We supply welding equipment to builders of robot cells, who fit it into their own lines. They ask for a six-axis arc welding robot arm with a hollow wrist, complete with stand, wire supply and torch.

1. Carry 10 kg, torch included, centred up to 100 mm ahead of the tool face and 50 mm off its axis. Reach 1,454 mm from the first axis to the wrist centre.
2. Weld 1,250 mm out from the first axis on tables 800 mm high, with the torch mount upright. The foot on the floor may be 700 mm square.
3. Turn at 150°/s on the first three axes, 200°/s on the next two and 450°/s on the last. The base turns ±150°, the forearm ±170° and the torch ±180°.
4. Repeat within ±0.1 mm.
5. Weld at 350 A, 60% duty, with 1.2 mm wire from 15 kg spools, 270 mm across and 100 mm wide with a 51 mm bore. The torch cable is 26.5 mm thick, and no cable may hang in front of the arm.
6. Tool face: spigot 62 h7, bore 44 mm, eight M4 on a 56 mm circle, and a 4 H7 pin hole on that circle.
7. The arm must also fit existing stands: four M16 on a 270 mm square, and two 12 mm pins set diagonally, 200 by 290 mm apart.
8. Run from our cabinet's six 220 V servo drives, plugged in at the back. Hold pose and remember position with the power off.
9. IP54, among dust and spatter.
10. At most 300 kg with stand and full spool.
11. 1,500 a year, at a works cost of 8,000 euros without the cabinet.
12. The maker is a general machine builder with machining, assembly and paint shops. Its suppliers cover moulding, forging, extrusion, sheet work, gears, all common casting methods, heat treatment, springs, rubber and electronics.

---

**What the load does to each axis**

The worst static case is the arm stretched level. I estimate the lower arm at 36 kg, the elbow at 25, the forearm at 14, the wrist at 4, and the feeder with its bracket at 6. With the 10 kg load, their levers about axis 2 are 0.30, 0.70, 1.11, 1.34, 0.54 and 1.49 m. That makes 9.81 × 67 = 660 N m. The same sum about axis 3 gives about 200 N m.

At the wrist, the load's centre lies 216 mm from axis 5. That is 21 N m, or about 24 with the wrist's own weight, and axis 4 sees the same when the wrist is bent. Axis 6 needs 98 × 0.05 = 4.9 N m.

An emergency stop is harsher on the structure. With the arm upright and 1,900 N m at axis 2, the shoulder is also pushed sideways by about 1.9 kN. It stands 0.95 m above the floor, so the foot sees about 3.7 kN m.

**Links and the height of the stand**

The shoulder is 170 mm out and 450 mm up. The lower arm is 610 mm long, the elbow is offset by 200 mm, and the forearm is 644 mm long. Reach is 170 + 610 + √(200² + 644²) = 1,454 mm.

With the mount upright, the torch tip hangs 480 mm below the wrist centre, so an 800 mm table puts the wrist at 1,280 mm. An arm bolted straight to the floor would have its wrist 830 mm above the shoulder and reach only 1,150 mm out. A 500 mm pedestal cuts that height to 330 mm and gives 1,410 mm.

**Where the torch cable goes**

A cable outside the forearm would lie about 116 mm off axis 4. At ±170° it would need up to 116 × 2.97 = 345 mm of slack, which could catch on the work. The cable therefore runs through axis 4, an open fork and the middle of the wrist. It lies in a fixed stainless tube with a 32 mm bore and ends in the torch mount's endless swivel, so axis 6 doesn't twist it. The 478 mm behind the swivel takes the twist of axis 4.

Wrist motors at the elbow would need two drive tubes round this 34 mm guard tube, and the axis 4 reducer has a bore of only 36 mm. I put both motors in the forearm instead. At 1.3 kg each they add about 11 N m to axis 3.

**Drives for the three big axes**

Axes 1 and 2 each have a 2 kW motor and a 120:1 cycloidal reducer rated at 780 N m, with a peak of 1,900. The motor gives 7.7 × 120 = 924 N m before losses. Axis 2 needs 660, so a spring balancer would add cost without need. Axis 3 uses the same motor with a 245 N m reducer. Axis 1 lifts no weight. With about 100 kg m² at full stretch, rated torque reaches 169°/s in 100 × 2.95 / 780 = 0.38 s.

The reducers' own main bearings carry the links. Six M14 screws at 46 mm radius hold each large carrier. At about 90 kN each and a friction of 0.15 they pass 3.7 kN m.

A hollow reducer on axis 1 would let the cables through its middle, but it needs an offset motor and another gear stage. The cost aim rules that out. The motor stands on the axis and the harness rolls in a loop round the reducer.

**Drives in the wrist**

Axes 4 to 6 each have the same 200 W, 0.64 N m motor.

- Axis 4: an 18:40 belt and a 50:1 strain-wave unit give 71 N m before losses, rated at 48.
- Axis 5: an 18:28 belt and an 80:1 unit, limited by the unit to 34 N m.
- Axis 6: an 18:44 belt, 15:30 bevel gears and an 18:87 spur pair give 0.64 × 23.6 = 15 N m before losses, rated at 13.

The last spur gear needs a 44 mm bore for the torch. At the 26 N m peak its teeth carry 26,000 / 34.8 = 747 N. The overhung pinion puts 747 / cos 20° × 49 / 33 = 1.2 kN on its front bearing, so that is a needle bearing with a static rating of about 7 kN. A spring-loaded split gear takes up the spur play, up to 3.5 N m of load. A crossed roller bearing carries the flange.

**Iron below, aluminium above**

Base and lower arm are sand-cast grey iron, which is cheap and stiff. The turntable is sand-cast ductile iron. The lower arm's 36 kg costs axis 2 only 106 N m. Elbow, forearm, wrist body and the belt and cable covers are sand-cast A356, because their weight acts further out. Die-casting tools would pay back slowly at 1,500 a year, and slides couldn't withdraw from the wide rooms behind the narrow windows of elbow and forearm. Castings get draft, separate cores and 3 mm on most machined faces.

The base floor is 20 mm thick with a haunch. The turntable floor rises from 10 to 42 mm toward the shoulder. The emergency stop puts 1,900 + 1,900 × 0.36 = 2.6 kN m on reducer 1, for which I estimate 60 and 115 MPa in the two floors, still to be tested. Common grey iron breaks at 200 to 250 MPa without warning, and the arm would fall. The turntable is therefore made of EN-GJS-400-15, which yields at about 250 MPa first but costs more.

The pedestal is laser-cut plate welded to 220 × 8 mm square tube, which sees at most about 12 MPa, when bent across its corners. Its top is faced after welding.

The floor plate is 500 mm square and 15 mm thick, with its outer anchors 90 mm from the tube. The foot's 3.7 kN m pull 3,700 / 0.31 = 12 kN on a row of three. If only a strip as wide as the tube carried that, it would see 12,000 × 90 / 8,250 = 130 MPa, where the steel yields at 235, and the pedestal would tilt by 0.7 mrad. A plate 600 mm square, with anchors 140 mm from the tube, would need 20 mm to be about as stiff. At 12 mm it would reach 270 MPa.

Steel sheet parts are laser cut, and the two brackets are also bent. Spindle, hub, trunnion, shafts and flange are turned steel. The pinion shaft is case-hardened, since needles run on it. The two large gears are hobbed. Driven pulleys are turned aluminium with milled grooves. Nose plate and torch adapter are turned and milled from stronger aluminium, and the torch neck's two clamps are milled. Gaskets are die cut, and the clear spool guard is vacuum formed.

**Bought parts**

The main ones are the motors with brakes and absolute encoders, reducers, bearings, bevel gears, belts, feeder, collision mount, torch neck and spool hub. A small board at the rear sockets holds the encoders' back-up cell.

**Welding current and harness**

350 A at 60% is 350 × √0.6 = 271 A rms. Nine 10 mm² ropes share it at 3 A/mm², and they bend where one thick cable wouldn't. They enter at the turntable and run inside the lower arm with the harness, 28 mm thick together. An insulating liner and bushes keep the feeder's current off the arm.

**Assembly and service**

The turntable takes reducer 1 and the base, is bolted to the pedestal, and then gets motor 1. Reducer 2, motor 2 and the lower arm follow. The elbow is built on the bench and screwed on as a unit, and the forearm is screwed to its spindle. The wrist body goes into the fork, and its reducer and trunnion enter from the sides. Harnesses pass through open holes, and split bushes close round them. Belts are reached under the covers, and the forearm's harness parts at two plugs.

**Check against the brief**

- Load: met on static torque, 660 of 780 N m at axis 2 and 200 of 245 at axis 3. Bearing loads and peak stresses are to be tested.
- Reach: met, 1,454 mm, and 1,410 mm out at the table. Foot: met, 500 mm square.
- Speeds: met, 169°/s on axes 1 to 3, then 280, 240 and 520. Rated torque at 169°/s would take 780 × 2.95 = 2.3 kW from a 2 kW motor, so top speed is for short moves.
- Travel: met, ±167°, ±190° and ±210°.
- Repeatability: to be tested. The bevel gears leave about 1.4 arcmin at axis 6, or 0.03 mm at the torch tip, 68 mm off the axis. The worst off-centre load, 4.9 N m, also overcomes the split gear's 3.5 N m and opens the spur play, 0.04 × 68 / 34.8 = 0.08 mm at the tip. To prevent that, its four springs must press with 42 N each instead of 30.
- Welding: wire, spool and cable sizes met, with a 50 mm hub in a 308 mm guard and a 32 mm tube, and no cable hangs in front. Heating at 350 A is to be tested.
- Tool face and base pattern: met, with a 62 mm spigot, 44 mm bore, eight M4 and the pin hole on 56 mm, and below, M16 holes on a 270 mm square and pin holes 200 by 290 mm apart.
- Cabinet: met for 220 V and the memory, with rear sockets and a back-up cell. The buyer has to be asked whether the drives read these encoders and give motors 1 to 3 their 8 A, 24 A at peak. Each motor has a brake; that of axis 2 must hold 660 / 120 = 5.5 N m, which is to be tested.
- IP54: to be tested. Covers have gaskets, axis 1 has a face seal, and the open turntable drains outward. How the torch cable's spiral guard and the gas hose's conduit stand spatter needs a trial too.
- Mass: not shown yet, as the estimate passes by only 4%. I count 186 kg for the arm, 3 for its harnesses, 70 for the pedestal and 30 for the equipment, 289 kg in all. The thick iron floors are the price of stiffness, so the pedestal has to be light: a floor plate of 600 by 20 mm would add 27 kg and miss the limit by 16. The 11 kg to spare have to be confirmed by weighing.
- Cost: not costed, so the 8,000 euros stay open until suppliers have quoted for 1,500 a year. Two motor types for six axes, sand castings and the solid axis 1 reducer serve it.

The weakest point is cable life. At the ends of travel the loops' inner radius falls to 26, 52, 28 and 21 mm at axes 1 to 4, under four bundle diameters. Base and elbow leave no more room, so this needs an endurance test, as does the torch cable's twist of 190° in 478 mm. Before release the cable makers must also confirm the radii, or both castings must grow and axis 2 needs a longer loop.

design.py (build123d, millimetres) builds the pieces and their assembly, and ends with product, the parts list, where each made piece names the folder of its shop programs. Its other words: bodies: what moves as one, the first standing still; joins: how the copies of a body hold; joints: a tree, each at 0 in the pose drawn; stops: copies that meet at the end of a range; couples: gears, screws, belts and cables; cables: drawn only; order: each copy with the way it comes from, and how far; show: about six seconds of the product at work; stands: false if it is held, hung or bolted down; mounted: what a wall, door or bench holds; carries: the load of its use; yearly: how many are made in a year; spec: the ratings, loads, sizes and flows of such a product; drives: what moves each axis; tools: tool points with their payload; unit: two parts of one bought reducer or screw; harnesses: wires and cables with their ends, holds and runs, cut to length. Part 1 of 5:

FILE: design.py
"""Six-axis hollow-wrist arc welding robot, 10 kg, 1454 mm reach, on its pedestal with spool, feeder and torch.

Each link is drawn in a frame of its own with the robot at zero: x forward, y toward the lower arm's side, z up.
"""

import math
from collections import namedtuple
from functools import cache

from build123d import *


SHOULDER_X, SHOULDER_Z = 170, 450
ARM_LENGTH, ELBOW_OFFSET, WRIST_X, FLANGE_X = 610, 200, 644, 110
POSE = (26, 17, -5, 0, 77, 0)
RANGES = ((-167, 167), (-90, 155), (-150, 80), (-190, 190), (-110, 130), (-210, 210))
STOCK = 3  # on the machined faces of castings
LEAD = 0.5  # lead-in of seats and spigots
SLIP = 0.04  # play of a spigot in its seat
TIGHT, SNUG = 0.01, 0.006  # interference of a bearing's ring, and of a small one's
NIP = 0.3  # gap at a screwed joint that clamps a bearing's ring
TICK_W = 1.5  # of the milled marks that meet across axes 1, 4, 5 and 6 at zero
DOG, BUFFER_D = 12, 24  # end stops of axes 1 to 3: a screw's head in a polyurethane ring meets a cast block
GASKET_T, GASKET_FITTED = 1, 0.8  # squeezed by 20%
PITCH = {3: 0.5, 4: 0.7, 5: 0.8, 6: 1, 8: 1.25, 10: 1.5, 12: 1.75, 14: 2, 16: 2}
CLEAR = {3: 3.4, 4: 4.5, 5: 5.5, 6: 6.6, 8: 9, 10: 11, 12: 13.5, 14: 15.5, 16: 18}
HEADS = {3: (5.5, 2.5), 4: (7, 3), 5: (8.5, 4), 6: (10, 5), 8: (13, 6), 10: (16, 8), 12: (18, 10), 14: (21, 12), 16: (24, 14)}  # ISO 4762: head, key


def circle(d, count, start=0.0):
    return [polar(d / 2, start + 360 * k / count) for k in range(count)]


def polar(r, angle):
    return r * math.cos(math.radians(angle)), r * math.sin(math.radians(angle))


def corners(w, h):
    return [(a * w / 2, b * h / 2) for a, b in ((1, 1), (-1, 1), (-1, -1), (1, -1))]


def oblong(u0, u1, v0, v1, r=0):
    return [(u, v, r) if r else (u, v) for u, v in ((u0, v0), (u1, v0), (u1, v1), (u0, v1))]


# Pedestal
PEDESTAL_H, FLOOR_W, FLOOR_T, COLUMN_W, COLUMN_WALL, COLUMN_R, TOP_W, TOP_T = 500, 500, 15, 220, 8, 16, 340, 18
FLOOR_R, TOP_R, DRAIN_D = 30, 15, 60
COLUMN_H = PEDESTAL_H - FLOOR_T - TOP_T
ANCHORS = corners(400, 400) + circle(400, 4)

# Bought drives
Cycloid = namedtuple("Cycloid", "flange thick body back face pcd screw carrier bolts bolt motor")
BOLT_GROUPS = (55, 90, 125, 235, 270, 305)
RV190 = Cycloid(190, 18, 160, 33, 43, 175, 8, 130, [polar(46, a) for a in BOLT_GROUPS], 14, 45)
RV145 = Cycloid(145, 15, 118, 28, 37, 131, 6, 96, [polar(34, a) for a in BOLT_GROUPS], 10, 62)
GREASE_PORTS = [(0, 75), (-75, 0)]  # fill and vent, beside motors 1 and 2
CASE_SCREWS, CASE_PHASE, CARRIER_SEAT, FLOOR_GAP, INPUT_D = 16, 11.25, 3, 0.8, 32
Servo = namedtuple("Servo", "frame corner flange length cap pilot spigot pcd hole shaft reach key")
BIG = Servo(130, 14, 12, 160, 20, 110, 5, 145, 9, 22, 55, 6)
SMALL = Servo(60, 3, 7, 112, 20, 50, 3, 70, 5.5, 14, 28, 5)
Wave = namedtuple("Wave", "flange thick pcd count screw body back face out out_pcd out_count out_screw end end_d end_pcd end_screw bore")
WAVE32 = Wave(147, 11, 132, 12, 5, 115, 43.5, 14, 97, 72, 12, 5, 50.5, 54, 45, 4, 36)
WAVE20 = Wave(95, 8, 84, 8, 4, 74, 20, 25, 62, 46, 8, 4, 26.5, 34, 27.5, 3, 21)

# HTD 5M belts: teeth of the driven pulley and of the belt
BELT_PITCH, BELT_W, BELT_BACK, CORD_DEPTH, GROOVE_W, GROOVE_DEPTH, PULLEY_W, MOTOR_TEETH = 5, 9, 1.7, 0.57, 3, 2.2, 11, 18
BELTS = {4: (40, 78), 5: (28, 162), 6: (44, 136)}


def pulley_r(teeth):
    return round(teeth * BELT_PITCH / math.tau - CORD_DEPTH, 2)


def centres(axis):
    teeth, length = BELTS[axis]
    free = BELT_PITCH * (length - (teeth + MOTOR_TEETH) / 2) / 4
    return round(free + math.sqrt(free**2 - (pulley_r(teeth) - pulley_r(MOTOR_TEETH)) ** 2 / 2), 1)


# Base
BASE_HALF, BASE_BACK, BASE_T, DRUM_R, DRUM_TOP, BOX_TOP, IRON_WALL = 162, -286, 22, 158, 165, 145, 9
BASE_BOLTS, BASE_DOWELS, DOWEL_D, DOWEL_SHANK = corners(270, 270), [(-100, 145), (100, -145)], 12, 6
BASE_EARTH = (-168, 146, BASE_T + 2)  # for the cabinet's earth lead
BASE_FLOOR, HAUNCH_R, HAUNCH_Z, BOSS_D, CARRIER_Z, CARRIER_GRIP = 20, 104, 62, 142, 92, 22
DRUM_SEAL_D, DRUM_SEAL_W, DRUM_SEAL_SEAT = 306, 4, 4
DOG1_R, BLOCK1_R, BLOCK1_W, BLOCK1_Z = 133, 129, 24, 150  # the block stands inside the drum, before the rib
WINDOW_W, WINDOW_H, WINDOW_Z = 276, 96, 76
PANEL_W, PANEL_H, PANEL_T = 312, 130, 4
PANEL_SCREWS = corners(296, 114) + corners(100, 114)
SOCKETS, SOCKET_CUTOUT, SOCKET_SCREWS = [(-116, 0), (-58, 0)], (35, 66), corners(32, 83)  # heavy-duty housings, size 10B
PANEL_EARTH = (100, 36)
USER_AT, USER_THREAD, GAS_AT, GAS_THREAD, BULKHEAD_PLAY = (84, 0), 24, (118, 0), 16, 0.6
BOARD_AT, BOARD_W, BOARD_H, BOARD_T, BOARD_SCREWS, BOARD_HOLE, STANDOFF = (18, 0), 80, 56, 1.6, corners(72, 48), 3.2, 10
CELL_AT, CELL_PEGS, PEG_D = (0, 7), [(-23.25, 6), (23.25, -6)], 2.6  # AA holder
SIGNAL_PLUG, ENCODER_PLUGS = (0, 21), {k + 1: (19 * (k % 3 - 1), -9 - 12 * (k // 3)) for k in range(6)}
BASE_CLIP = (115, 218)  # radius and angle of its screw

# Turntable. The tub's rows: z, near side, prow, and how far the prow falls back toward its crease. The dome's: z, front, far side
SKIRT_Z, TUB_FLOOR, RING_R, RING_Y, SEAT2_Y, CREASE_Y, CREASE_R, TUB_LEAN = 168, 178, 103, -12, 47, 46, 5, 0.025
TUB_RAMP, WELL_D = [(-70, TUB_FLOOR), (70, 210)], 176  # the floor thickens round motor 1 toward the shoulder's upright
TUB = [(SKIRT_Z, -158, 158, 5.4), (200, -160, 170, 4.6), (240, -163, 188, 3.6), (290, -166, 213, 2.5), (340, -167, 237, 1.6), (380, -167, 253.5, 1.2), (415, -167, 266, 1.1), (SHOULDER_Z, -167, 270.5, 1.1)]
DOME = [(SKIRT_Z, 156, 158), (200, 162, 157.5), (232, 169, 153), (262, 176, 143), (290, 181, 127), (312, 179, 106), (327, 167, 80), (335, 146, 48)]
RIM_TURN, RIM = -30, [(-260, 287), (-75, 287, 260), (60, 366, 260), (116, 424, 60), (132, 470)]  # the near rim, as seen from that angle: it sweeps up into the ring
DOME_RIM = [(-200, 294), (76, 294, 70), (150, 470)]
SEAT1_Z = CARRIER_Z + RV190.face
SPOUT_X, SPOUT_Y, SPOUT_Z, SPOUT_WALL = -25, 196, 222, 13
SPOUT = [(-80, -46, 24), (80, -46, 24), (62, 46, 56), (-62, 46, 56)]
SPOUT_FLARE = [(SPOUT_Y + STOCK, 0), (175, 1.5), (150, 6), (125, 15), (100, 30)]  # y, and how far it has spread there into the dome
SPOUT_SCREWS = [(s * u, v) for s in (-1, 1) for u, v in ((30, -39.5), (67, -12), (18, 39.5))]
SPOUT_EXIT, EXIT_SLOPE, BUSH_HOLE = (32, 168, 261), 50, 36
EYE_AT = (-80, 96, 300)
DRAINS, TUB_EARTH = [(-159, y, TUB_FLOOR + 5.5) for y in (-18, 18)], (-84, -92, 184)
SLOT_X, SLOT_W, SLOT_L, SLOT_Z, SLOT_COVER_W, SLOT_COVER_L, SLOT_SCREWS = -114, 30, 88, 181, 52, 124, [(0, -53), (0, 53)]
SLOT_BUSH, SLOT_HOLE, HANGER_AT, HANGER_Z = (0, 22), 28, (0, -32), 135
WELD_AT, WELD_THREAD, HOSE_AT, HOSE_HOLE = (-34, 7), 30, (22, 14), 18  # on the spout's plate: the welding socket, and the gas hose's bush
BLOCK2_ANGLE, BLOCK2 = 200, oblong(-9, 9, 107, 135, 3)

# Lower arm: z, back, front, inner edge and its crown, outer edge and its crown
ARM = [(-110, -112, 112, 75, 0.5, 120, 1), (0, -114, 112, 75, 0.5, 120, 1), (95, -122, 96, 78, 2, 138, 7), (180, -128, 64, 100, 12, 163, 17),
       (270, -131, 44, 118, 22, 174, 23), (380, -129, 38, 123, 23, 176, 23), (470, -120, 52, 114, 14, 170, 16), (540, -108, 80, 101, 3, 158, 6),
       (610, -95, 92, 98, 0.5, 149, 1), (700, -92, 92, 98, 0.5, 146, 1)]
HUB2_R, HUB3_R = 100, 80
TUNNEL = [(112, -98, 44, 107, 150), (180, -104, 34, 104, 172), (270, -108, 20, 105, 188), (380, -106, 16, 108, 190), (470, -98, 24, 116, 177), (520, -88, 30, 127, 165)]  # z, back, front, floor, roof
ARM_FRONT, ARM_BACK = [(50, 170), (26, 350), (42, 500)], [(-112, 430), (-119, 280), (-113, 130)]
SCOOP2_Y, SCOOP3_Y, BOSS2_Y, BOSS3_Y, SEAT3_Y = 105, 125, 126, 146, 74
MARKS, MARK_D = [(-31, 123), (-30, 509)], 8  # pin holes that set the zero of axes 2 and 3
ARM_CLIPS, HOSE_CLIPS, ARM_EARTH = [(3, SCOOP2_Y, 128), (-2, SCOOP3_Y, 508)], [(-72, SCOOP2_Y, 128), (-74, SCOOP3_Y, 508)], (22, SCOOP2_Y, 88)
ARM_PADS = [(-64, 201, z) for z in (265, 405)]  # tapped for a dress pack
DOGS2_Y, DOGS2 = 72, [polar(114, a) for a in (58, 146)]
DOGS3_Y, DOGS3 = 95, [polar(94, a) for a in (218, 285)]

# Elbow housing
CASE_X, CASE_T, BARREL_R, SEAM_X, STRUT_Y, PAD_Z, ALLOY_WALL, DEEP_GRIP = 80, 11, 80, 255, -45, 108, 7, 16
BELT_CASE = [(92, 81, 72), (-30, 81, 120), (-170, 43, 40), (-170, -43, 40), (-30, -81, 120), (92, -81, 72)]
BELT_COVER_H, TUBE_HOLE, BELT_COVER_SCREWS = 42, 40, [(80, 34), (-53, 67), (-162, 0), (-53, -67), (80, -34)]
SIDE_BOX = [(84, 128, 36), (234, 128, 46), (234, 272, 52), (84, 272, 36)]
SIDE_RIM = [(84, 180, 60), (48, 120, 12), (92, 78, 12), (150, 128, 60), *SIDE_BOX[1:]]  # the box with its snout
SIDE_CROWN = [(112, 172, 70), (71, 110, 6), (81, 100, 6), (140, 158, 60), (198, 158, 20), (198, 234, 22), (112, 234, 16)]  # the flat that the cover's flanks round over to
SIDE_BOX_Y, SIDE_WALL, SIDE_COVER_H, SIDE_COVER_SCREWS = 145, 14, 47, [(118, 265), (172, 265), (227, 216), (227, 180), (176, 135), (91, 205), (106, 99.5)]
SNOUT_AT, SNOUT_ANGLE, SNOUT_Y, SNOUT_CLIP, ENTRY_W, ENTRY_H = (70, 99), 44, 118, (87, 151), 38, 34
PORT_Y = STRUT_Y - 1
WAVE4_X, BELT4_X, BEARING4_X = 120.5, 69.5, 232
MOTOR4_Y = -centres(4)
PORT_AT, PORT_D, PORT_PLATE_D, PORT_HOLE, PLUG_D = (128, 66), 38, 62, 36, 20
PORT_SCREWS = circle(50, 3, 100)
BRACKET_SCREWS = [(-23, 42), (7, 42)]
TOP_PADS, TOP_PAD_Z = (135, 200), 285
HOIST_AT = (135, 16, TOP_PAD_Z)  # the eye bolt is moved here to hoist the robot
BLOCK3 = [(*polar(r, a), edge) for r, a, edge in ((83, 15, 4), (106, 15, 5), (113, 36.5, 80), (106, 58, 5), (83, 58, 4), (89, 36.5, 60))]
ELBOW_EARTH, BOX_CLIP, HOSE_STUD, STUD_REACH = (124, 92, 240), (124, 92, 188), (84, 106, 180), 30
WELD_EXIT, WELD_HOLE = (84, 118, 226), 30  # where the welding ropes leave the side box

# Forearm
CHEEK_Y, CHEEK_IN, CHEEK_R, CHEEK_RIM, CROWN, COVER_H, COVER_WALL, COVER_GRIP = 84, 68, 56, 11, 6, 18, 4, 7
NECK_X, NECK_FACE, NECK_R, FORK_X = SEAM_X + 2, 277, 77, 434
CHEEK_TOP = [(717, 25.5, CHEEK_R - 1), (538, 116, 380), (NECK_X + 1, 116, 22)]
CHEEK_UNDER = [(NECK_X + 1, -36, 16), (430, 25, 260), (672.5, -72, CHEEK_R - 1)]
COVER_SCREWS = [(290, 111), (445, 111), (590, 82), (695.5, 0), (580, -29.5), (430, 12.5), (263, 0)]
NECK_SCREWS, NECK_PIN, NECK_SEAT = [polar(41, a + b) for a in (0, 180) for b in (-45, -15, 15, 45)], polar(41, 255), 5
MARK5_X, MARK5_Y, MARK5_W, MARK5_H, MARK5_SCREWS = 702, 76, 11, 46, [(0, -14), (0, 14)]  # the plate whose slit marks the zero of axis 5
NECK_BORE, LEAD_HOLE, LEAD_Z, ROOF_Z, ROOM_Z, ACCESS_D, ACCESS_X = 36, 18, 35, 17, 22, 12, 442
UPPER_NECK_SCREWS = [point for point in NECK_SCREWS if point[1] > ROOM_Z]  # they are driven through the motor room's front wall
BELT_Y, MOTOR_Y, MOTOR_Z, PLATE_T, WAVE5_Y, BOSS5_Y, BEARING5_Y = 87.5, 66, 72, 4, -58, -38, 66
MOTOR5_X, MOTOR6_X = (round(WRIST_X - math.sqrt(centres(k) ** 2 - MOTOR_Z**2), 2) for k in (5, 6))
PLATE_SLOTS = [(-20, -42), (20, -42), (39, 14)]
FOREARM_EARTH, BOSS6_Y = (MOTOR6_X, -MOTOR_Y, 29), 64

# Wrist
SLOT_Y, EAR5_Y, EAR6_Y, EAR_R, NOSE_X, NOSE_FACE, NOSE_D, NOSE_W, NOSE_R, NOSE_T = 21, -36, 62, 49, 58, 97, 128, 120, 18, 7
NOSE_SCREWS, NOSE_SPIGOT, BEARING6_X, GEAR_ROOM_X = corners(100, 100), 100, 82, 67
# The body swells from the ears into the nose. Its rows: x, near side, far side, half height, fall of the top toward the sides, corner radius
WRIST_BODY = [(0, -38, 59, EAR_R, 0.025, 8), (22, -39, 59, 49.5, 0.03, 9), (40, -47, 59, 52, 0.06, 16), (56, -57, 59, 58, 0.13, 30), (70, -59, 59, 62.5, 0.18, 38), (88, -58.5, 58.5, 63, 0.22, 40)]
CORNERS_X, FLOOR_X, NOSE_SINK = 70, 44, 3  # where the nose's corners start, the floor between the ears, the depth of the screws' heads
GUIDE_D, GUIDE_BORE, GUIDE_X, GUIDE_SCREW_X, GUIDE_KEYWAY = 43.6, 38, 53, 57, 1  # the tube by which the wrist holds the torch's swivel still
MODULE, RING_TEETH, PINION_TEETH, BACKLASH, BEVEL_TEETH = 0.8, 87, 18, 0.02, (15, 30)
PINION_Y = MODULE * (RING_TEETH + PINION_TEETH) / 2
BEVEL_ROOM, TRUNNION_SCREWS, KEEPER_AT, PINION_BEARING_X = 42, circle(50, 4, 45), (35.4, 10.6), 25
# The bevel shaft has one bearing close behind its pinion, and one in the trunnion's nose, which reaches into the dished pulley
BEVEL_BEARINGS_Y, TRUNNION_NOSE, PULLEY_SHIM_T, PULLEY_HUB_Y = (59.5, 78), 33, 0.5, 95
BEVEL_BACKLASH, SHIM_T, FLAT = 0.015, 0.3, 0.5  # each bevel gear is shimmed to its marked distance and pressed onto a flat
# Four springs turn the split gear against the ring gear with 3.5 N m, so that the two fill the pinion's gaps
SPLIT_X, SPRING_R, SPRING_D, SPRING_WIRE, SPRING_FITTED, SPRING_FREE = 73.5, 29.5, 4, 0.7, 10, 12.5
SNAP_D, SNAP_T, SNAP_GROOVE = 48.8, 1.5, (68.35, 69.95)
HUB5_D, HUB5_Y, HUB5_SCREWS = 72, -26, circle(62, 6, 30)
# Tool face: spigot 62 h7, bore 44, eight M4 on a 56 circle, pin hole 4 H7
SPIGOT_D, FLANGE_BORE, TOOL_SCREWS, TOOL_PIN, FLANGE_SCREWS = 62, 44, circle(56, 8, 22.5), (28, 0), circle(52.5, 8)[1:]

# Bearings and seals: bore, outside, width
B6820, B6812, B6000, B698, CROSSED = (100, 125, 13), (60, 78, 10), (10, 26, 8), (8, 19, 6), (60, 90, 13)
NK12, NEEDLE_D, NEEDLES, NEEDLE_RIB = (12, 19, 12), 2, 14, 1.5  # behind the spur pinion: its needles run on the hardened shaft
SEAL4, SEAL6, SEAL_GEAR = (95, 125, 8), (62, 75, 7), (50, 58, 4)

# Welding equipment
MOUNT_D, MOUNT_LENGTH, ADAPTER_T, MOUNT_SCREWS = 78, 154, 12, circle(66, 4, 45)
MOUNT_SEAM, MOUNT_PILOT, MOUNT_PIN, NECK_GRIP = 62, 48, (-28, 0), 30
TORCH_CABLE_D = 26.5
SWIVEL_D, SWIVEL_END, SWIVEL_PIN, SWIVEL_WALL = 36, 56, 16, 3  # the swivel in the mount and its insulation
TORCH_D, TORCH_STRAIGHT, TORCH_BEND, TORCH_R, TORCH_END, NOZZLE_D, NOZZLE_LENGTH, COLLAR_L = 16, 100, 35, 25, 46, 19, 64, 20
CLAMP_L, CLAMP_W, CLAMP_D, CLAMP_T, CLAMP_SLIT, CLAMP_SCREW_X, CLAMP_HOLES, CLAMP_LEVEL = 64, 18, 28, 12, 2, 24, [(-23, 0)], 55
SLANT_X, SLANT_W, SLANT_T, LIP_X, LIP_H, LIP_HOLES = (-22, 32), 32, 10, -11, 19, [(-16.5, -9), (-16.5, 9)]  # the bracket that stands square to the bent end of the neck
FEEDER_X, FEEDER_SCREWS, SHEET_T, BEND_R = -132, [(-205, -40), (-205, 20), (-62, -40), (-62, 20)], 6, 6
INSULATOR_D, INSULATOR_T, LINER_T = 9, 3, 2  # shank and collar of the bushes, and the sheet, that keep the welding current off the robot
LINER = [(-228, -62, 6), (-8, -62, 6), (-8, 24, 6), (-38, 24, 6), (-38, 44, 6), (-228, 44, 6)]
TRAY_X, TRAY_Y, TRAY_RELIEF, TRAY_R, GUSSET = (-235, 20), (-75, 62), 15, 6, [(-215, 86, 3), (-100, 76, 62), (-88, 0, 4), (-72, 0, 4)]
SPOOL_AT, SPOOL_TILT, SPOOL_D, SPOOL_W = (-115, -212, 419), 18, 270, 100  # spool D270
SPOOL_PAD_Y, SPOOL_SCREWS = -172, [(u, v) for u in (-42, 42) for v in (-225, -190)]
SPOOL_WEB, SPOOL_EAR, SPOOL_REACH = 65, -120, 105
SPOOL_FOOT, SPOOL_KNEE, SPOOL_TOP, JOGGLE, CONDUIT_AT, CONDUIT_HOLE = -243, -166, 245, 45, (-92, 72), 12.5
WIRE_D, WIRE_WINDOW, WIRE_WINDOW_D = 1.2, (-102, 70), 60  # the wire sweeps 46 across as it unwinds
GUARD_D, GUARD_H, GUARD_T, HUB_SCREWS = 312, 118, 2, circle(60, 3, 90)  # a 5 mm sheet thins to this wall


# ---------------------------------------------------------------- drawing aids

WAYS = {"+X": (1, 0, 0), "-X": (-1, 0, 0), "+Y": (0, 1, 0), "-Y": (0, -1, 0), "+Z": (0, 0, 1), "-Z": (0, 0, -1)}
WAYS["+X+Z"] = tuple(Vector(1, 0, 0).rotate(Axis.Y, -EXIT_SLOPE))
CUT = Mode.SUBTRACT


def on(axis, level, points=((0, 0),), about=(0, 0)):
    """A pattern's points on a plane across an axis; the other two coordinates keep their order."""
    k = "XYZ".index(axis[-1])
    flat = [(u + about[0], v + about[1]) for u, v in points]
    return [(*p[:k], level, *p[k:]) for p in flat]


def facing(way, point, turn=0):
    """A place at a point with its z along one of the ways."""
    return Plane(point, (0, 1, 0) if "X" in way else (1, 0, 0), WAYS[way]).location * Rot(0, 0, turn)


def across(axis, level):
    return {"X": Plane.YZ.offset(level), "Y": Plane.XZ.offset(-level), "Z": Plane.XY.offset(level)}[axis]


def outline(points, inset=0.0):
    """A face through corners (x, y, radius), listed anticlockwise, and drawn in by inset."""
    spots, arcs = [Vector(p[:2]) for p in points], []
    for k, spot in enumerate(spots):
        a, b = (spot - spots[k - 1]).normalized(), (spots[(k + 1) % len(spots)] - spot).normalized()
        turn = math.atan2(a.cross(b).Z, a.dot(b))
        inward = Vector(-a.Y - b.Y, a.X + b.X).normalized()
        spot += inward * (inset / math.cos(turn / 2))
        r = max(points[k][2] - math.copysign(1, turn) * inset, min(points[k][2], 1)) if points[k][2:] else 0
        run, rise = r * abs(math.tan(turn / 2)), math.copysign(r / math.cos(turn / 2) - r, turn)
        arcs.append((spot - a * run, spot + inward * rise, spot + b * run) if r else (spot,))
    edges = []
    for before, arc in zip(arcs[-1:] + arcs, arcs):
        edges += [Edge.make_line(before[-1], arc[0])] + ([Edge.make_three_point_arc(*arc)] if arc[1:] else [])
    return Face(Wire(edges))


def prism(axis, a, b, face, edge=0):
    """A sketch or outline extruded along an axis from a to b, with its two rims rounded by edge."""
    face = outline(face) if isinstance(face, list) else face.faces()[0]
    solid = Solid.extrude(across(axis, a) * face, Vector(WAYS["+" + axis]) * (b - a))
    ends = solid.faces().sort_by(getattr(Axis, axis))
    return solid.fillet(edge, ends[0].edges() + ends[-1].edges()) if edge else solid


def drafted(axis, a, b, points, inset=0.0, draft=1.5, edge=0):
    """An outline that narrows by its draft from a to b, with the rim at b rounded by edge."""
    less = abs(b - a) * math.tan(math.radians(draft))
    solid = Solid.make_loft([across(axis, level) * outline(points, t).outer_wire() for level, t in ((a, inset), (b, inset + less))], True)
    return solid.fillet(edge, solid.faces().sort_by(getattr(Axis, axis))[-(b > a)].edges()) if edge else solid


def parted(axis, a, parting, b, points, draft=1.1, inset=0.0):
    """An outline at the mould's parting that narrows by its draft toward a and b."""
    slope = math.tan(math.radians(draft))
    return Solid.make_loft([across(axis, level) * outline(points, inset + slope * abs(level - parting)).outer_wire() for level in (a, parting, b)], True)


def rod(axis, a, b, d, at=(0, 0), end_d=None):
    """A cylinder or cone along an axis from a to b."""
    plane = Plane(facing(("+" if b > a else "-") + axis, on(axis, a, [at])[0]))
    return Solid.make_cone(d / 2, end_d / 2, abs(b - a), plane) if end_d else Solid.make_cylinder(d / 2, abs(b - a), plane)


def spun(points):
    """A profile of (radius, z) or (radius, z, corner radius) revolved about z."""
    return Solid.revolve(Plane.XZ * outline(points), 360, Axis.Z)


def blended(a, b, radius):
    """Two bodies made one, with a fillet where they meet."""
    both = a.fuse(b).solid()
    return both.fillet(radius, new_edges(a, b, combined=both))


def even(rows, count):
    """Rows at even steps, on curves through the given ones that never overshoot."""
    rates = [[(v - u) / (b[0] - a[0]) for u, v in zip(a, b)] for a, b in zip(rows, rows[1:])]
    slopes = [rates[0], *([2 * p * q / (p + q) if p * q > 0 else 0 for p, q in zip(a, b)] for a, b in zip(rates, rates[1:])), rates[-1]]
    for i in range(count):
        s = rows[0][0] + (rows[-1][0] - rows[0][0]) * i / (count - 1)
        k = max(j for j in range(len(rates)) if rows[j][0] <= s)
        h = rows[k + 1][0] - rows[k][0]
        t = (s - rows[k][0]) / h
        yield [(1 + 2 * t) * (1 - t) ** 2 * a + t * (1 - t) ** 2 * h * p + t * t * (3 - 2 * t) * b + t * t * (t - 1) * h * q
               for a, b, p, q in zip(rows[k], rows[k + 1], slopes[k], slopes[k + 1])]


# Machined features. "up" is the side they are cut from; holes start at their mouth, pockets at their floor.
Feature = namedtuple("Feature", "kind up points size depth radius cored", defaults=(0, 0))


def drilled(up, points, d, depth):
    return Feature("drill", up, points, d, depth)


def sunk(up, points, d, depth):
    return Feature("sink", up, points, d, depth)


def reamed(up, points, d, depth):
    return Feature("ream", up, points, d, depth)


def tapped(up, points, thread, depth):
    return Feature("tap", up, points, thread, depth)


def pocket(up, level, u0, u1, v0, v1, height=STOCK, r=11, kind="pocket"):
    return Feature(kind, up, on(up, level, [((u0 + u1) / 2, (v0 + v1) / 2)]), (u1 - u0, v1 - v0), height, r)


def faced(up, level, u0, u1, v0, v1, height=STOCK):
    return pocket(up, level, u0, u1, v0, v1, height, 0, "face")


def recess(up, points, d, height=STOCK, cored=0):
    return Feature("recess", up, points, d, height, cored=cored)


def seat(up, points, d, height, cored=0):
    """An H7 bore with a lead-in."""
    return Feature("seat", up, points, d, height, cored=cored)


def back_faced(up, points, d, depth, through):
    """A face on the far side of a bore, cut through that bore."""
    return Feature("back", up, points, d, depth, cored=through)


def grooved(up, points, d, width, height):
    """One round of an end mill."""
    return Feature("groove", up, points, d, height, width / 2)


def ticked(up, level, a, b, height):
    """A zero mark: one stroke of a small end mill from a to b."""
    r = TICK_W / 2
    return pocket(up, level, a[0] - r, b[0] + r, a[1] - r, b[1] + r, height, r - 0.01, "tick")


def pilot_of(feature):
    """Diameter and full depth of the hole that is drilled first."""
    if feature.kind == "tap":
        return round(feature.size - PITCH[feature.size] + 0.01, 1), feature.depth + 2 * PITCH[feature.size]
    return (feature.size - 0.2, feature.depth + 1) if feature.kind == "ream" else (feature.size, feature.depth)


def hollow_of(feature):
    kind, size, depth = feature.kind, feature.size, feature.depth
    if kind in ("pocket", "face", "tick"):
        return prism("Z", 0, depth, oblong(-size[0] / 2, size[0] / 2, -size[1] / 2, size[1] / 2, feature.radius))
    r = size / 2
    if kind == "groove":
        return spun(oblong(r - feature.radius, r + feature.radius, 0, depth))
    if kind == "seat":
        return spun([(0, 0), (r, 0), (r, depth - LEAD), (r + LEAD, depth), (0, depth)])
    if kind in ("recess", "sink", "back"):
        return rod("Z", 0, depth if kind == "recess" else -depth, size)
    d, deep = pilot_of(feature)
    step = [(d / 2, -deep), (d / 2, -depth)] if deep > depth else []
    return spun([(0, -deep - d / 2 * math.tan(math.radians(20))), *step, (r, -depth), (r, 0), (0, 0)])


def machine(features):
    """Takes the features out of the part that is being built."""
    for feature in features:
        hollow = hollow_of(feature)
        add([facing(feature.up, point) * hollow for point in feature.points], mode=CUT, clean=False)


# ---------------------------------------------------------------- castings


def reducer_seat(up, level, about, rv, face_d):
    """Face, pilot bore and threads for a cycloidal reducer's case, and the pilot bore of its motor."""
    s = 1 if "+" in up else -1
    floor = on(up, level - s * (rv.back + FLOOR_GAP), about=about)
    return [
        recess(up, on(up, level, about=about), face_d, cored=rv.body - 8),
        recess(up, floor, rv.body - 9, cored=BIG.pilot - 6),
        seat(up, floor, rv.body, rv.back + FLOOR_GAP, rv.body - 9),
        recess(up, on(up, level - s * (rv.motor + STOCK + 1), about=about), BIG.pilot, rv.motor + STOCK + 1 - rv.back, BIG.pilot - 6),
        tapped(up, on(up, level, circle(rv.pcd, CASE_SCREWS, CASE_PHASE), about), rv.screw, 2.5 * rv.screw + 2),
    ]


def reducer_core(axis, level, s, about, rv):
    """The cored hole that such a seat is cut from."""
    return [rod(axis, level + s * 2 * STOCK, level - s * (rv.back - 2), rv.body - 6, about, rv.body - 8), rod(axis, level, level - s * (rv.motor + 20), BIG.pilot - 6, about)]


BOX = [(BASE_BACK - 40, -160), (-222, -160, 12), (-180, -100, 18), (-90, -100), (-90, 100), (-180, 100, 18), (-222, 160, 12), (BASE_BACK - 40, 160)]


@cache
def base_outside():
    with BuildPart() as base:
        add(drafted("Z", -STOCK, BASE_T, oblong(BASE_BACK - 50, BASE_HALF, -BASE_HALF, BASE_HALF, 14), edge=4))
        add(rod("Z", BASE_T - 10, DRUM_TOP + STOCK, 2 * DRUM_R + 5, end_d=2 * DRUM_R - 1))
        add(drafted("Z", BASE_T - 10, BOX_TOP, BOX, draft=1.1, edge=5))
        add(drafted("Z", BOX_TOP - 4, BOX_TOP + 14, [(-250, -21, 18), (-150, -13, 6), (-150, 13, 6), (-250, 21, 18)], draft=8, edge=3))
        for point in BASE_BOLTS:
            add(rod("Z", BASE_T - 10, BASE_T + STOCK + 1, 36, point, 34))
        add(Pos(BASE_EARTH) * drafted("Z", -6, 0, oblong(-11, 11, -11, 11, 3), draft=3))
    return base.part


@cache
def base_room():
    with BuildPart() as room:
        inside = DRUM_R - IRON_WALL
        add(spun([(0, CARRIER_Z + 2 * STOCK), (BOSS_D / 2, CARRIER_Z + 2 * STOCK), (BOSS_D / 2 + 2, HAUNCH_Z + 22, 10), (BOSS_D / 2 + 9, HAUNCH_Z, 20), (HAUNCH_R, BASE_FLOOR, 6),
                  (inside, BASE_FLOOR, 6), (inside, DRUM_TOP + 20), (0, DRUM_TOP + 20)]))
        add(prism("Z", BASE_FLOOR, BOX_TOP - IRON_WALL, outline([(max(x, BASE_BACK + 3), *rest) for x, *rest in BOX], IRON_WALL + 2)))
        add(prism("X", BASE_BACK - 20, BASE_BACK + 20, oblong(-WINDOW_W / 2, WINDOW_W / 2, WINDOW_Z - WINDOW_H / 2, WINDOW_Z + WINDOW_H / 2, 10)))
        add(prism("X", BASE_BACK - 60, BASE_BACK - STOCK, oblong(-170, 170, -10, DRUM_TOP)))
        add(prism("Z", BLOCK1_Z, DRUM_TOP + STOCK, oblong(-DRUM_R, -BLOCK1_R, -BLOCK1_W / 2, BLOCK1_W / 2, 3), 2), mode=CUT)
    return room.part


def base_hollow():
    """The boss is hollow from below, where the carrier's screws go in."""
    return rod("Z", -STOCK, CARRIER_Z - CARRIER_GRIP - STOCK, 126, end_d=121)


@cache
def base_casting():
    with BuildPart() as base:
        add(base_outside())
        add([base_room(), base_hollow()], mode=CUT)
    return base.part


BASE_FEATURES = [
    faced("-Z", 0, BASE_BACK - 5, BASE_HALF + 2, -BASE_HALF - 2, BASE_HALF + 2),
    recess("-Z", on("Z", CARRIER_Z - CARRIER_GRIP), 119),
    drilled("-Z", on("Z", 0, BASE_BOLTS), CLEAR[16], BASE_T + 5),
    reamed("-Z", on("Z", 0, BASE_DOWELS), DOWEL_D, BASE_T + 1),
    tapped("-Z", on("Z", 0, [polar(*BASE_CLIP)]), 6, BASE_FLOOR + 2),
    recess("+Z", on("Z", DRUM_TOP), 2 * DRUM_R + 6, cored=2 * BLOCK1_R - 4),
    grooved("+Z", on("Z", DRUM_TOP - DRUM_SEAL_SEAT), DRUM_SEAL_D, DRUM_SEAL_W, DRUM_SEAL_SEAT),
    ticked("+Z", DRUM_TOP - 3, (DRUM_R - 0.5, 0), (DRUM_R + 2, 0), 3),
    recess("+Z", on("Z", CARRIER_Z + CARRIER_SEAT), BOSS_D + 6),
    seat("+Z", on("Z", CARRIER_Z), RV190.carrier, CARRIER_SEAT),
    drilled("+Z", on("Z", CARRIER_Z, RV190.bolts), CLEAR[14], CARRIER_GRIP + 1),
    sunk("+Z", on("Z", BASE_T + STOCK + 1, BASE_BOLTS), 38, STOCK),
    *(pocket(up, WINDOW_Z, BASE_BACK - 22, BASE_BACK, -BASE_HALF - 12, BASE_HALF + 12, height, 10.5) for up, height in (("-Z", WINDOW_Z), ("+Z", BOX_TOP - WINDOW_Z))),
    tapped("-X", on("X", BASE_BACK, PANEL_SCREWS, (0, WINDOW_Z)), 5, 11),
]
EARTH_THREAD = tapped("+Z", [BASE_EARTH], 6, 11)


def make_base():
    with BuildPart() as base:
        add(base_casting())
        machine([*BASE_FEATURES, EARTH_THREAD])
    return base.part


def tub_back(z, wall):
    return wall - DRUM_R - TUB_LEAN * (z - SKIRT_Z)


def tub(wall):
    """The turntable's body on the motors' side: a tub that runs out into a prow, and the prow into the ring."""
    sections = []
    for z, near, prow, fall in even(TUB, 11):
        back, near, prow = tub_back(z, wall), near + wall, prow - 1.1 * wall
        side = [(-back * u + (prow + back) * max(u, 0) ** 1.2 * (1.7 - 0.7 * u), -near * v, z) for u, v in (polar(1, 180 + 18 * k) for k in range(11))]
        crease, flank = (prow - fall, CREASE_Y - CREASE_R - wall, z), (prow - fall - CREASE_R, CREASE_Y - wall, z)
        onward = Vector(0.02 - fall / 20, 1).normalized()
        sections.append(Wire([
            Edge.make_spline(side, [(0, -1, 0), Vector(0.02, 1).normalized()], scale=False), Edge.make_tangent_arc(side[-1], Vector(-0.02, 1), crease), Edge.make_tangent_arc(crease, onward, flank),
            *Wire.make_polygon([flank, (60, flank[1], z), (60, 0, z), side[0]], close=False).edges()]))
    return Solid.make_loft(sections)


def dome(wall):
    """Its body on the arm's side, which closes over toward the prow."""
    sections = []
    for z, front, far in DOME:
        z -= wall * (z - SKIRT_Z) / (DOME[-1][0] - SKIRT_Z)
        back, front, far = tub_back(z, wall), front - wall, far - wall
        side = [((back + front + (front - back) * u) / 2, far * v, z) for u, v in (polar(1, 22.5 * k) for k in range(9))]
        sections.append(Wire([Edge.make_spline(side, [(0, s * far * math.pi / 8, 0) for s in (1, -1)], parameters=list(range(9)), scale=False), Edge.make_line(side[-1], side[0])]))
    return Solid.make_loft(sections)


def over_rim(less=0):
    """What lies above the rim, on the near side and over the dome."""
    near, far = ([*((u, z - less, *r) for u, z, *r in rim), (rim[0][0], rim[-1][1])] for rim in (RIM, DOME_RIM))
    return [Rot(0, 0, RIM_TURN) * prism("X", -260, 320, near), prism("Y", -200, 200, far)]


SHOULDER = (SHOULDER_X, SHOULDER_Z)
SPOOL_FRAME = facing("-Y", SPOOL_AT, SPOOL_TILT)
SPOOL_PAD_HOLES = [(round(p.X, 2), SPOOL_PAD_Y, round(p.Z, 2)) for p in ((SPOOL_FRAME * Pos(u, v)).position for u, v in SPOOL_SCREWS)]
SPOUT_PLACE = Pos(SPOUT_X, 0, SPOUT_Z)
SLOT_PAD = oblong(SLOT_X - SLOT_COVER_W / 2, SLOT_X + SLOT_COVER_W / 2, -SLOT_COVER_L / 2, SLOT_COVER_L / 2, 22)


@cache
def turntable_casting():
    room = tub(IRON_WALL).cut(prism("Y", RING_Y + 2, 60, oblong(92, 300, 100, 500))) + dome(IRON_WALL).cut(prism("Y", -10, SEAT2_Y - 10, oblong(92, 300, 100, 500)))
    room &= prism("Y", -200, 200, [(-200, TUB_FLOOR), *TUB_RAMP, (300, TUB_RAMP[1][1]), (300, 500), (-200, 500)])
    spout = [across("Y", y) * outline([(u + math.copysign(0.6 * more, u), v + (more if v > 0 else (y - SPOUT_Y) / 40), r + more / 2) for u, v, r in SPOUT]).outer_wire() for y, more in SPOUT_FLARE]
    with BuildPart() as table:
        add([tub(0), dome(0)])
        add(SPOUT_PLACE * Solid.make_loft(spout))
        add(over_rim(), mode=CUT)
        add(facing("+X+Z", SPOUT_EXIT) * Rot(0, 1.3, 0) * drafted("Z", -22, 0, [(-55, -29, 5), (25, -26, 24), (25, 26, 24), (-55, 29, 5)], draft=4, edge=3))
        for u in (-42, 42):
            add(SPOOL_FRAME * drafted("Z", -105, SPOOL_AT[1] - SPOOL_PAD_Y + STOCK, oblong(u - 16, u + 16, -238, -177, 10), -1, 1.1))
        add(room, mode=CUT)
        add(SPOUT_PLACE * prism("Y", 70, SPOUT_Y + 10, outline(SPOUT, SPOUT_WALL)), mode=CUT)
        add(prism("Y", RING_Y + 4, SEAT2_Y - 4, [(96, 270), (170, 270), (236, 390), (72, 440), (72, 350, 60)]))
        add(facing("+Y", (SHOULDER_X, 0, SHOULDER_Z)) * spun([(0, RING_Y), (RING_R - 0.3, RING_Y, 5), (RING_R, 0), (RING_R - 1, SEAT2_Y + STOCK, 5), (0, SEAT2_Y + STOCK)]))
        add(facing("-Y", (SHOULDER_X, SEAT2_Y - 2, SHOULDER_Z), 14) * prism("Z", 0, 22, oblong(-13, 13, 92, 138, 5), 3))  # zero mark
        add(Pos(SHOULDER_X, 0, SHOULDER_Z) * Rot(0, BLOCK2_ANGLE, 0) * drafted("Y", SEAT2_Y - 6, DOGS2_Y - 3, BLOCK2))
        add(rod("Z", SEAT1_Z + RV190.motor + STOCK, TUB_RAMP[1][1] + 1, WELL_D - 2, end_d=WELL_D), mode=CUT)
        add(spun(oblong(DRUM_R - 13, DRUM_R - 2, SKIRT_Z - STOCK, SKIRT_Z + 1)))  # land of the seal
        add(drafted("Z", TUB_FLOOR - 2, SLOT_Z, SLOT_PAD, -1))
        add([rod("Z", TUB_FLOOR - 2, TUB_EARTH[2] + STOCK, 22, TUB_EARTH[:2], 20), rod("Z", SKIRT_Z + 1, SKIRT_Z - STOCK, BUFFER_D + 1, (DOG1_R, 0), BUFFER_D)])
        add(spun([(0, SEAT1_Z - STOCK), (RV190.flange / 2 + 2, SEAT1_Z - STOCK), (RV190.flange / 2 + 4, SKIRT_Z + 0.5, 10), (RV190.flange / 2 + 18, SKIRT_Z + 0.5), (0, SKIRT_Z + 2)]))
        add(rod("Z", SKIRT_Z, SEAT1_Z + RV190.motor + STOCK, 168))
        add(rod("Z", EYE_AT[2] - 28, EYE_AT[2] + STOCK, 40, EYE_AT[:2]))
        add(rod("Y", RING_Y - 1, SEAT2_Y - RV190.motor - STOCK, 166, SHOULDER), mode=CUT)
        add(reducer_core("Z", SEAT1_Z, -1, (0, 0), RV190) + reducer_core("Y", SEAT2_Y, 1, SHOULDER, RV190), mode=CUT)
        add(prism("Z", SKIRT_Z - 14, SLOT_Z + 5, oblong(SLOT_X - SLOT_W / 2, SLOT_X + SLOT_W / 2, -SLOT_L / 2, SLOT_L / 2, 8)), mode=CUT)
    return table.part


TURNTABLE_FEATURES = [
    *reducer_seat("-Z", SEAT1_Z, (0, 0), RV190, RV190.flange + 10),
    back_faced("-Z", on("Z", SEAT1_Z + RV190.motor), 172, 16, BIG.pilot),
    tapped("-Z", on("Z", SEAT1_Z + RV190.back + FLOOR_GAP, circle(BIG.pcd, 4, 45)), 8, 15),
    tapped("-Z", on("Z", SEAT1_Z + RV190.back + FLOOR_GAP, GREASE_PORTS), 6, 13),
    grooved("-Z", on("Z", SKIRT_Z), 2 * DRUM_R - 14, 20, STOCK),
    sunk("-Z", [(DOG1_R, 0, SKIRT_Z - STOCK)], BUFFER_D + 3, STOCK),
    tapped("-Z", [(DOG1_R, 0, SKIRT_Z)], DOG, 23),
    ticked("-Z", SKIRT_Z + 3, (DRUM_R - 0.5, 0), (DRUM_R + 2, 0), 3),
    *reducer_seat("+Y", SEAT2_Y, SHOULDER, RV190, 2 * RING_R + 6),
    back_faced("+Y", on("Y", SEAT2_Y - RV190.motor, about=SHOULDER), 172, 16, BIG.pilot),
    tapped("+Y", on("Y", SEAT2_Y - RV190.back - FLOOR_GAP, circle(BIG.pcd, 4, 45), SHOULDER), 8, 15),
    tapped("+Y", on("Y", SEAT2_Y - RV190.back - FLOOR_GAP, GREASE_PORTS, SHOULDER), 6, 13),
    drilled("+Y", on("Y", SEAT2_Y, MARKS[:1], SHOULDER), MARK_D, 26),
    pocket("+Y", SPOUT_Y, SPOUT_X - 80, SPOUT_X + 80, SPOUT_Z - 50, SPOUT_Z + 50)._replace(cored=56),
    tapped("+Y", on("Y", SPOUT_Y, SPOUT_SCREWS, (SPOUT_X, SPOUT_Z)), 5, 11),
    pocket("-Y", SPOOL_PAD_Y, -122, 22, 165, 280),
    tapped("-Y", SPOOL_PAD_HOLES, 8, 23),
    sunk("+Z", on("Z", EYE_AT[2] + STOCK, [EYE_AT[:2]]), 44, STOCK),
    tapped("+Z", [EYE_AT], 12, 32),
    drilled("+X+Z", [tuple(Vector(SPOUT_EXIT) + WAYS["+X+Z"])], BUSH_HOLE, 36),
    tapped("-Z", on("Z", SKIRT_Z, SLOT_SCREWS, (SLOT_X, 0)), 5, 15),
    sunk("+Z", on("Z", TUB_EARTH[2] + STOCK, [TUB_EARTH[:2]]), 24, STOCK),
    tapped("+Z", [TUB_EARTH], 6, 11),
    drilled("-X", DRAINS, 10, 13),
]


def make_turntable():
    with BuildPart() as table:
        add(turntable_casting())
        machine(TURNTABLE_FEATURES)
    return table.part


def arm_section(z, back, front, inner, inner_crown, outer, outer_crown):
    """Two flat bands joined by two crowned faces."""
    middle = (back + front) / 2
    return Wire([
        Edge.make_spline([(back, inner, z), (middle, inner - inner_crown, z), (front, inner, z)]), Edge.make_line((front, inner, z), (front, outer, z)),
        Edge.make_spline([(front, outer, z), (middle, outer + outer_crown, z), (back, outer, z)]), Edge.make_line((back, outer, z), (back, inner, z)),
    ])


def full(v, power):
    return math.copysign(abs(v) ** power, v)


def tunnel_section(z, back, front, floor, roof):
    ring = [((back + front + (front - back) * full(u, 0.72)) / 2, (floor + roof + (roof - floor) * full(v, 0.72)) / 2, z) for u, v in circle(2, 16, 11.25)]
    return Wire([Edge.make_spline(ring, periodic=True, parameters=list(range(17)))])

def teardrop(a, ra, b, rb):
    """Two circles and their common tangents."""
    a, b = Vector(a), Vector(b)
    way, spread = math.degrees(math.atan2((b - a).Y, (b - a).X)), math.degrees(math.acos((ra - rb) / (b - a).length))
    first, second = [a + Vector(polar(ra, way + t)) for t in (spread, 180, -spread)], [b + Vector(polar(rb, way + t)) for t in (-spread, 0, spread)]
    return Face(Wire([Edge.make_three_point_arc(*first), Edge.make_line(first[2], second[0]), Edge.make_three_point_arc(*second), Edge.make_line(second[2], first[0])]))


ELBOW = (0, ARM_LENGTH)
ARM_DOGS = on("Y", DOGS2_Y, DOGS2) + on("Y", DOGS3_Y, DOGS3, ELBOW)


def arm_outline(inset):
    low, high = (lambda a: polar(HUB2_R - inset, a)), (lambda a: tuple(Vector(ELBOW) + Vector(polar(HUB3_R - inset, a))))
    with BuildSketch() as side:
        with BuildLine():
            ThreePointArc(low(187), low(270), low(20))
            Spline(low(20), *((x - inset, z) for x, z in ARM_FRONT), high(-22), tangents=(polar(1, 110), polar(1, 68)))
            ThreePointArc(high(-22), high(90), high(167))
            Spline(high(167), *((x + inset, z) for x, z in ARM_BACK), low(187), tangents=(polar(1, 257), polar(1, 277)))
        make_face()
    return side.sketch.wire()


def arm_scoops():
    """The tunnel's core forms them, and goes on into its prints."""
    for y, hub, r, mouth, end in ((SCOOP2_Y, (0, 0), HUB2_R - 14, (-36, 120), 53), (SCOOP3_Y, ELBOW, HUB3_R - 13, (-38, 512), 47)):
        yield Solid.make_loft([across("Y", y + rise) * teardrop(hub, r - rise / 50, mouth, end - rise / 50).outer_wire() for rise in (0, 80)], True)


@cache
def lower_arm_casting():
    side = Solid.make_loft([across("Y", y) * arm_outline(inset) for y, inset in ((50, -1), (220, 2.2))], True)
    with BuildPart() as arm:
        add(Solid.make_loft([arm_section(*row) for row in even(ARM, 19)]))
        add(side, mode=Mode.INTERSECT)
        fillet([e for e in arm.edges() if abs(e.tangent_at(0.5).Y) < 0.9], 6)
        add(list(arm_scoops()), mode=CUT)
        add(Solid.make_loft([tunnel_section(*row) for row in even(TUNNEL, 10)]), mode=CUT)
        add([facing("+Y", (0, y, z)) * spun([(0, -31), (r + 1, -31), (r, 0, 4), (0, 0)]) for y, z, r in ((BOSS2_Y, 0, 66), (BOSS3_Y, ARM_LENGTH, 50))])
        add([drafted("Y", 90, 50, oblong(-44, -18, 108, 138, 5), -1, edge=3), drafted("Y", 108, 78, oblong(-42, -18, 496, 522, 5), -1, edge=3)])  # zero marks
        for x, y, z in ARM_PADS:
            add(drafted("Y", y - 10, y, oblong(x - 10, x + 42, z - 10, z + 10, 6), draft=3, edge=2))
        add([rod("Y", y + 18, y - STOCK, BUFFER_D + 1, (x, z), BUFFER_D - 1) for x, y, z in ARM_DOGS])
    return arm.part


def carrier_seat(level, about, rv, top, grip):
    """The arm's skirt goes over a reducer's case and clears its screws, and its web is screwed to the carrier."""
    return [
        recess("-Y", on("Y", level - CARRIER_SEAT, about=about), rv.body + 4, 16),
        seat("-Y", on("Y", level, about=about), rv.carrier, CARRIER_SEAT),
        recess("-Y", on("Y", level - rv.face + rv.thick + rv.screw + 4, about=about), rv.flange + 14, 4, rv.body + 4),
        drilled("-Y", on("Y", level, rv.bolts, about), CLEAR[rv.bolt], top - level + 1),
        sunk("+Y", on("Y", top, rv.bolts, about), HEADS[rv.bolt][0] + 2, top - level - grip),
    ]


LOWER_ARM_FEATURES = [
    *carrier_seat(SEAT2_Y + RV190.face, (0, 0), RV190, BOSS2_Y, CARRIER_GRIP),
    *carrier_seat(SEAT3_Y + RV145.face, ELBOW, RV145, BOSS3_Y, CARRIER_GRIP),
    tapped("+Y", [*ARM_CLIPS, *HOSE_CLIPS, ARM_EARTH], 6, 11),
    tapped("+Y", ARM_PADS, 6, 16),
    sunk("-Y", [(x, y - STOCK, z) for x, y, z in ARM_DOGS], BUFFER_D + 1, STOCK),
    tapped("-Y", ARM_DOGS, DOG, 23),
    drilled("+Y", on("Y", SCOOP2_Y, MARKS[:1]) + on("Y", SCOOP3_Y, MARKS[1:]), MARK_D, 56),
]


def make_lower_arm():
    with BuildPart() as arm:
        add(lower_arm_casting())
        machine(LOWER_ARM_FEATURES)
    return arm.part


AXIS4 = (0, ELBOW_OFFSET)
MOTOR4 = (MOTOR4_Y, ELBOW_OFFSET)
STRUT = [(-84, -84, 83.5), (42, -84, 84), (288, 162, 40), (288, 235, 40), (82, 235, 40), (82, 60, 22), (-84, 60, 58)]
HUB_WEB = [(-10, 20, 12), (90, 20, 12), (125, 60, 12), (125, 116, 12), (98, 116, 12), (98, 80, 16), (-10, 80, 12)]
STRUT_EDGE, STRUT_BLEND, BOX_BLEND = 34, 36, 17


def strut_room(more=0):
    """The strut is hollow, and leads the harness from the barrel to the port"""
    near, far = STRUT_Y + ALLOY_WALL + 2 - more, SEAT3_Y - 14 - ALLOY_WALL + more
    return prism("Y", near, far, outline([(98, -10, 20), (222, 114, 20), (222, 172, 20), (146, 172, 20), (146, 110, 6), (98, 110, 20)], -more), 18 + more)


@cache
def elbow_casting():
    strut = parted("Y", STRUT_Y, 0, SEAT3_Y - 12, STRUT, inset=-0.5)
    strut = strut.fillet(STRUT_EDGE, [edge for face in strut.faces().filter_by(Axis.Y) for edge in face.edges()])
    barrel = Pos(0, *AXIS4) * Rot(180, 0, 0) * rod("X", 10, 330, 2 * BARREL_R + 3, end_d=2 * NECK_R)
    with BuildPart() as elbow:
        add(blended(blended(strut, barrel, STRUT_BLEND), drafted("Y", -5, SIDE_BOX_Y + STOCK, SIDE_BOX, -3.6, 1.1), BOX_BLEND))
        add([prism("Y", -100, 160, oblong(0, CASE_X - 2, 70, 300)), prism("Y", -100, 160, oblong(SEAM_X + STOCK, 340, 70, 300))], mode=CUT)
        add(drafted("Y", 5, 52, HUB_WEB, draft=1.1, edge=10))
        add(facing("+Y", (0, 0, 0)) * spun([(0, 4), (83, 4), (82, 48, 50), (76, SEAT3_Y + STOCK), (0, SEAT3_Y + STOCK)]))
        add(prism("Y", -100, SEAT3_Y - RV145.motor - STOCK, [(-120, -120), (20, -120), (86, -50, 30), (86, 60, 30), (40, 120), (-120, 120)]), mode=CUT)
        add(drafted("Y", 24, 59, oblong(-36, 20, 50, PAD_Z + STOCK, 4), draft=1.1, edge=3))
        add(drafted("Y", 40, SEAT3_Y, oblong(-42, -18, -112, -60, 5), -0.5, edge=3))  # zero mark
        add(drafted("Y", 30, DOGS3_Y - 3, BLOCK3, -1.5, edge=2))
        wall = facing("+X", (0, 0, 0)) * spun([(0, 70), (185, 70), (185, CASE_X + CASE_T + 2), (78, CASE_X + CASE_T + 6, 42), (77, 150), (0, 150)])  # the belt case's, which flows into the barrel
        add(Pos(0, *AXIS4) * (wall & prism("X", 60, 160, BELT_CASE) & parted("Y", -180, 0, 100, oblong(CASE_X - 2 * STOCK, 170, -80.9, 80.9))))
        add(drafted("Y", SIDE_BOX_Y + STOCK, SNOUT_Y, SIDE_RIM, edge=11))
        for x in TOP_PADS:
            add(drafted("Z", 255, TOP_PAD_Z, oblong(x - 18, x + 18, -45, 45, 14), draft=3, edge=3))
        add(rod("Y", PORT_Y - STOCK, STRUT_Y + 20, PORT_PLATE_D + 3, PORT_AT, PORT_PLATE_D + 5))
        # cored rooms
        add(facing("+X", (0, *AXIS4)) * spun([(0, 60), (71, 60), (71, WAVE4_X - STOCK), (54, WAVE4_X - STOCK), (54, 140), (72, 140, 5), (71, 226, 5), (56, 226), (56, 280), (0, 280)]), mode=CUT)
        add(prism("Y", 92, SIDE_BOX_Y + 10, outline(SIDE_BOX, SIDE_WALL)), mode=CUT)
        add(prism("Y", 30, 100, oblong(144, 216, 150, 250, 28)), mode=CUT)
        add(facing("+Y", ELBOW_EARTH) * rod("Z", -2, STOCK, 20, end_d=18))
        add(strut_room(), mode=CUT)
        add(rod("Y", -60, 0, PORT_D, PORT_AT), mode=CUT)
        add(reducer_core("Y", SEAT3_Y, 1, (0, 0), RV145), mode=CUT)
    return elbow.part
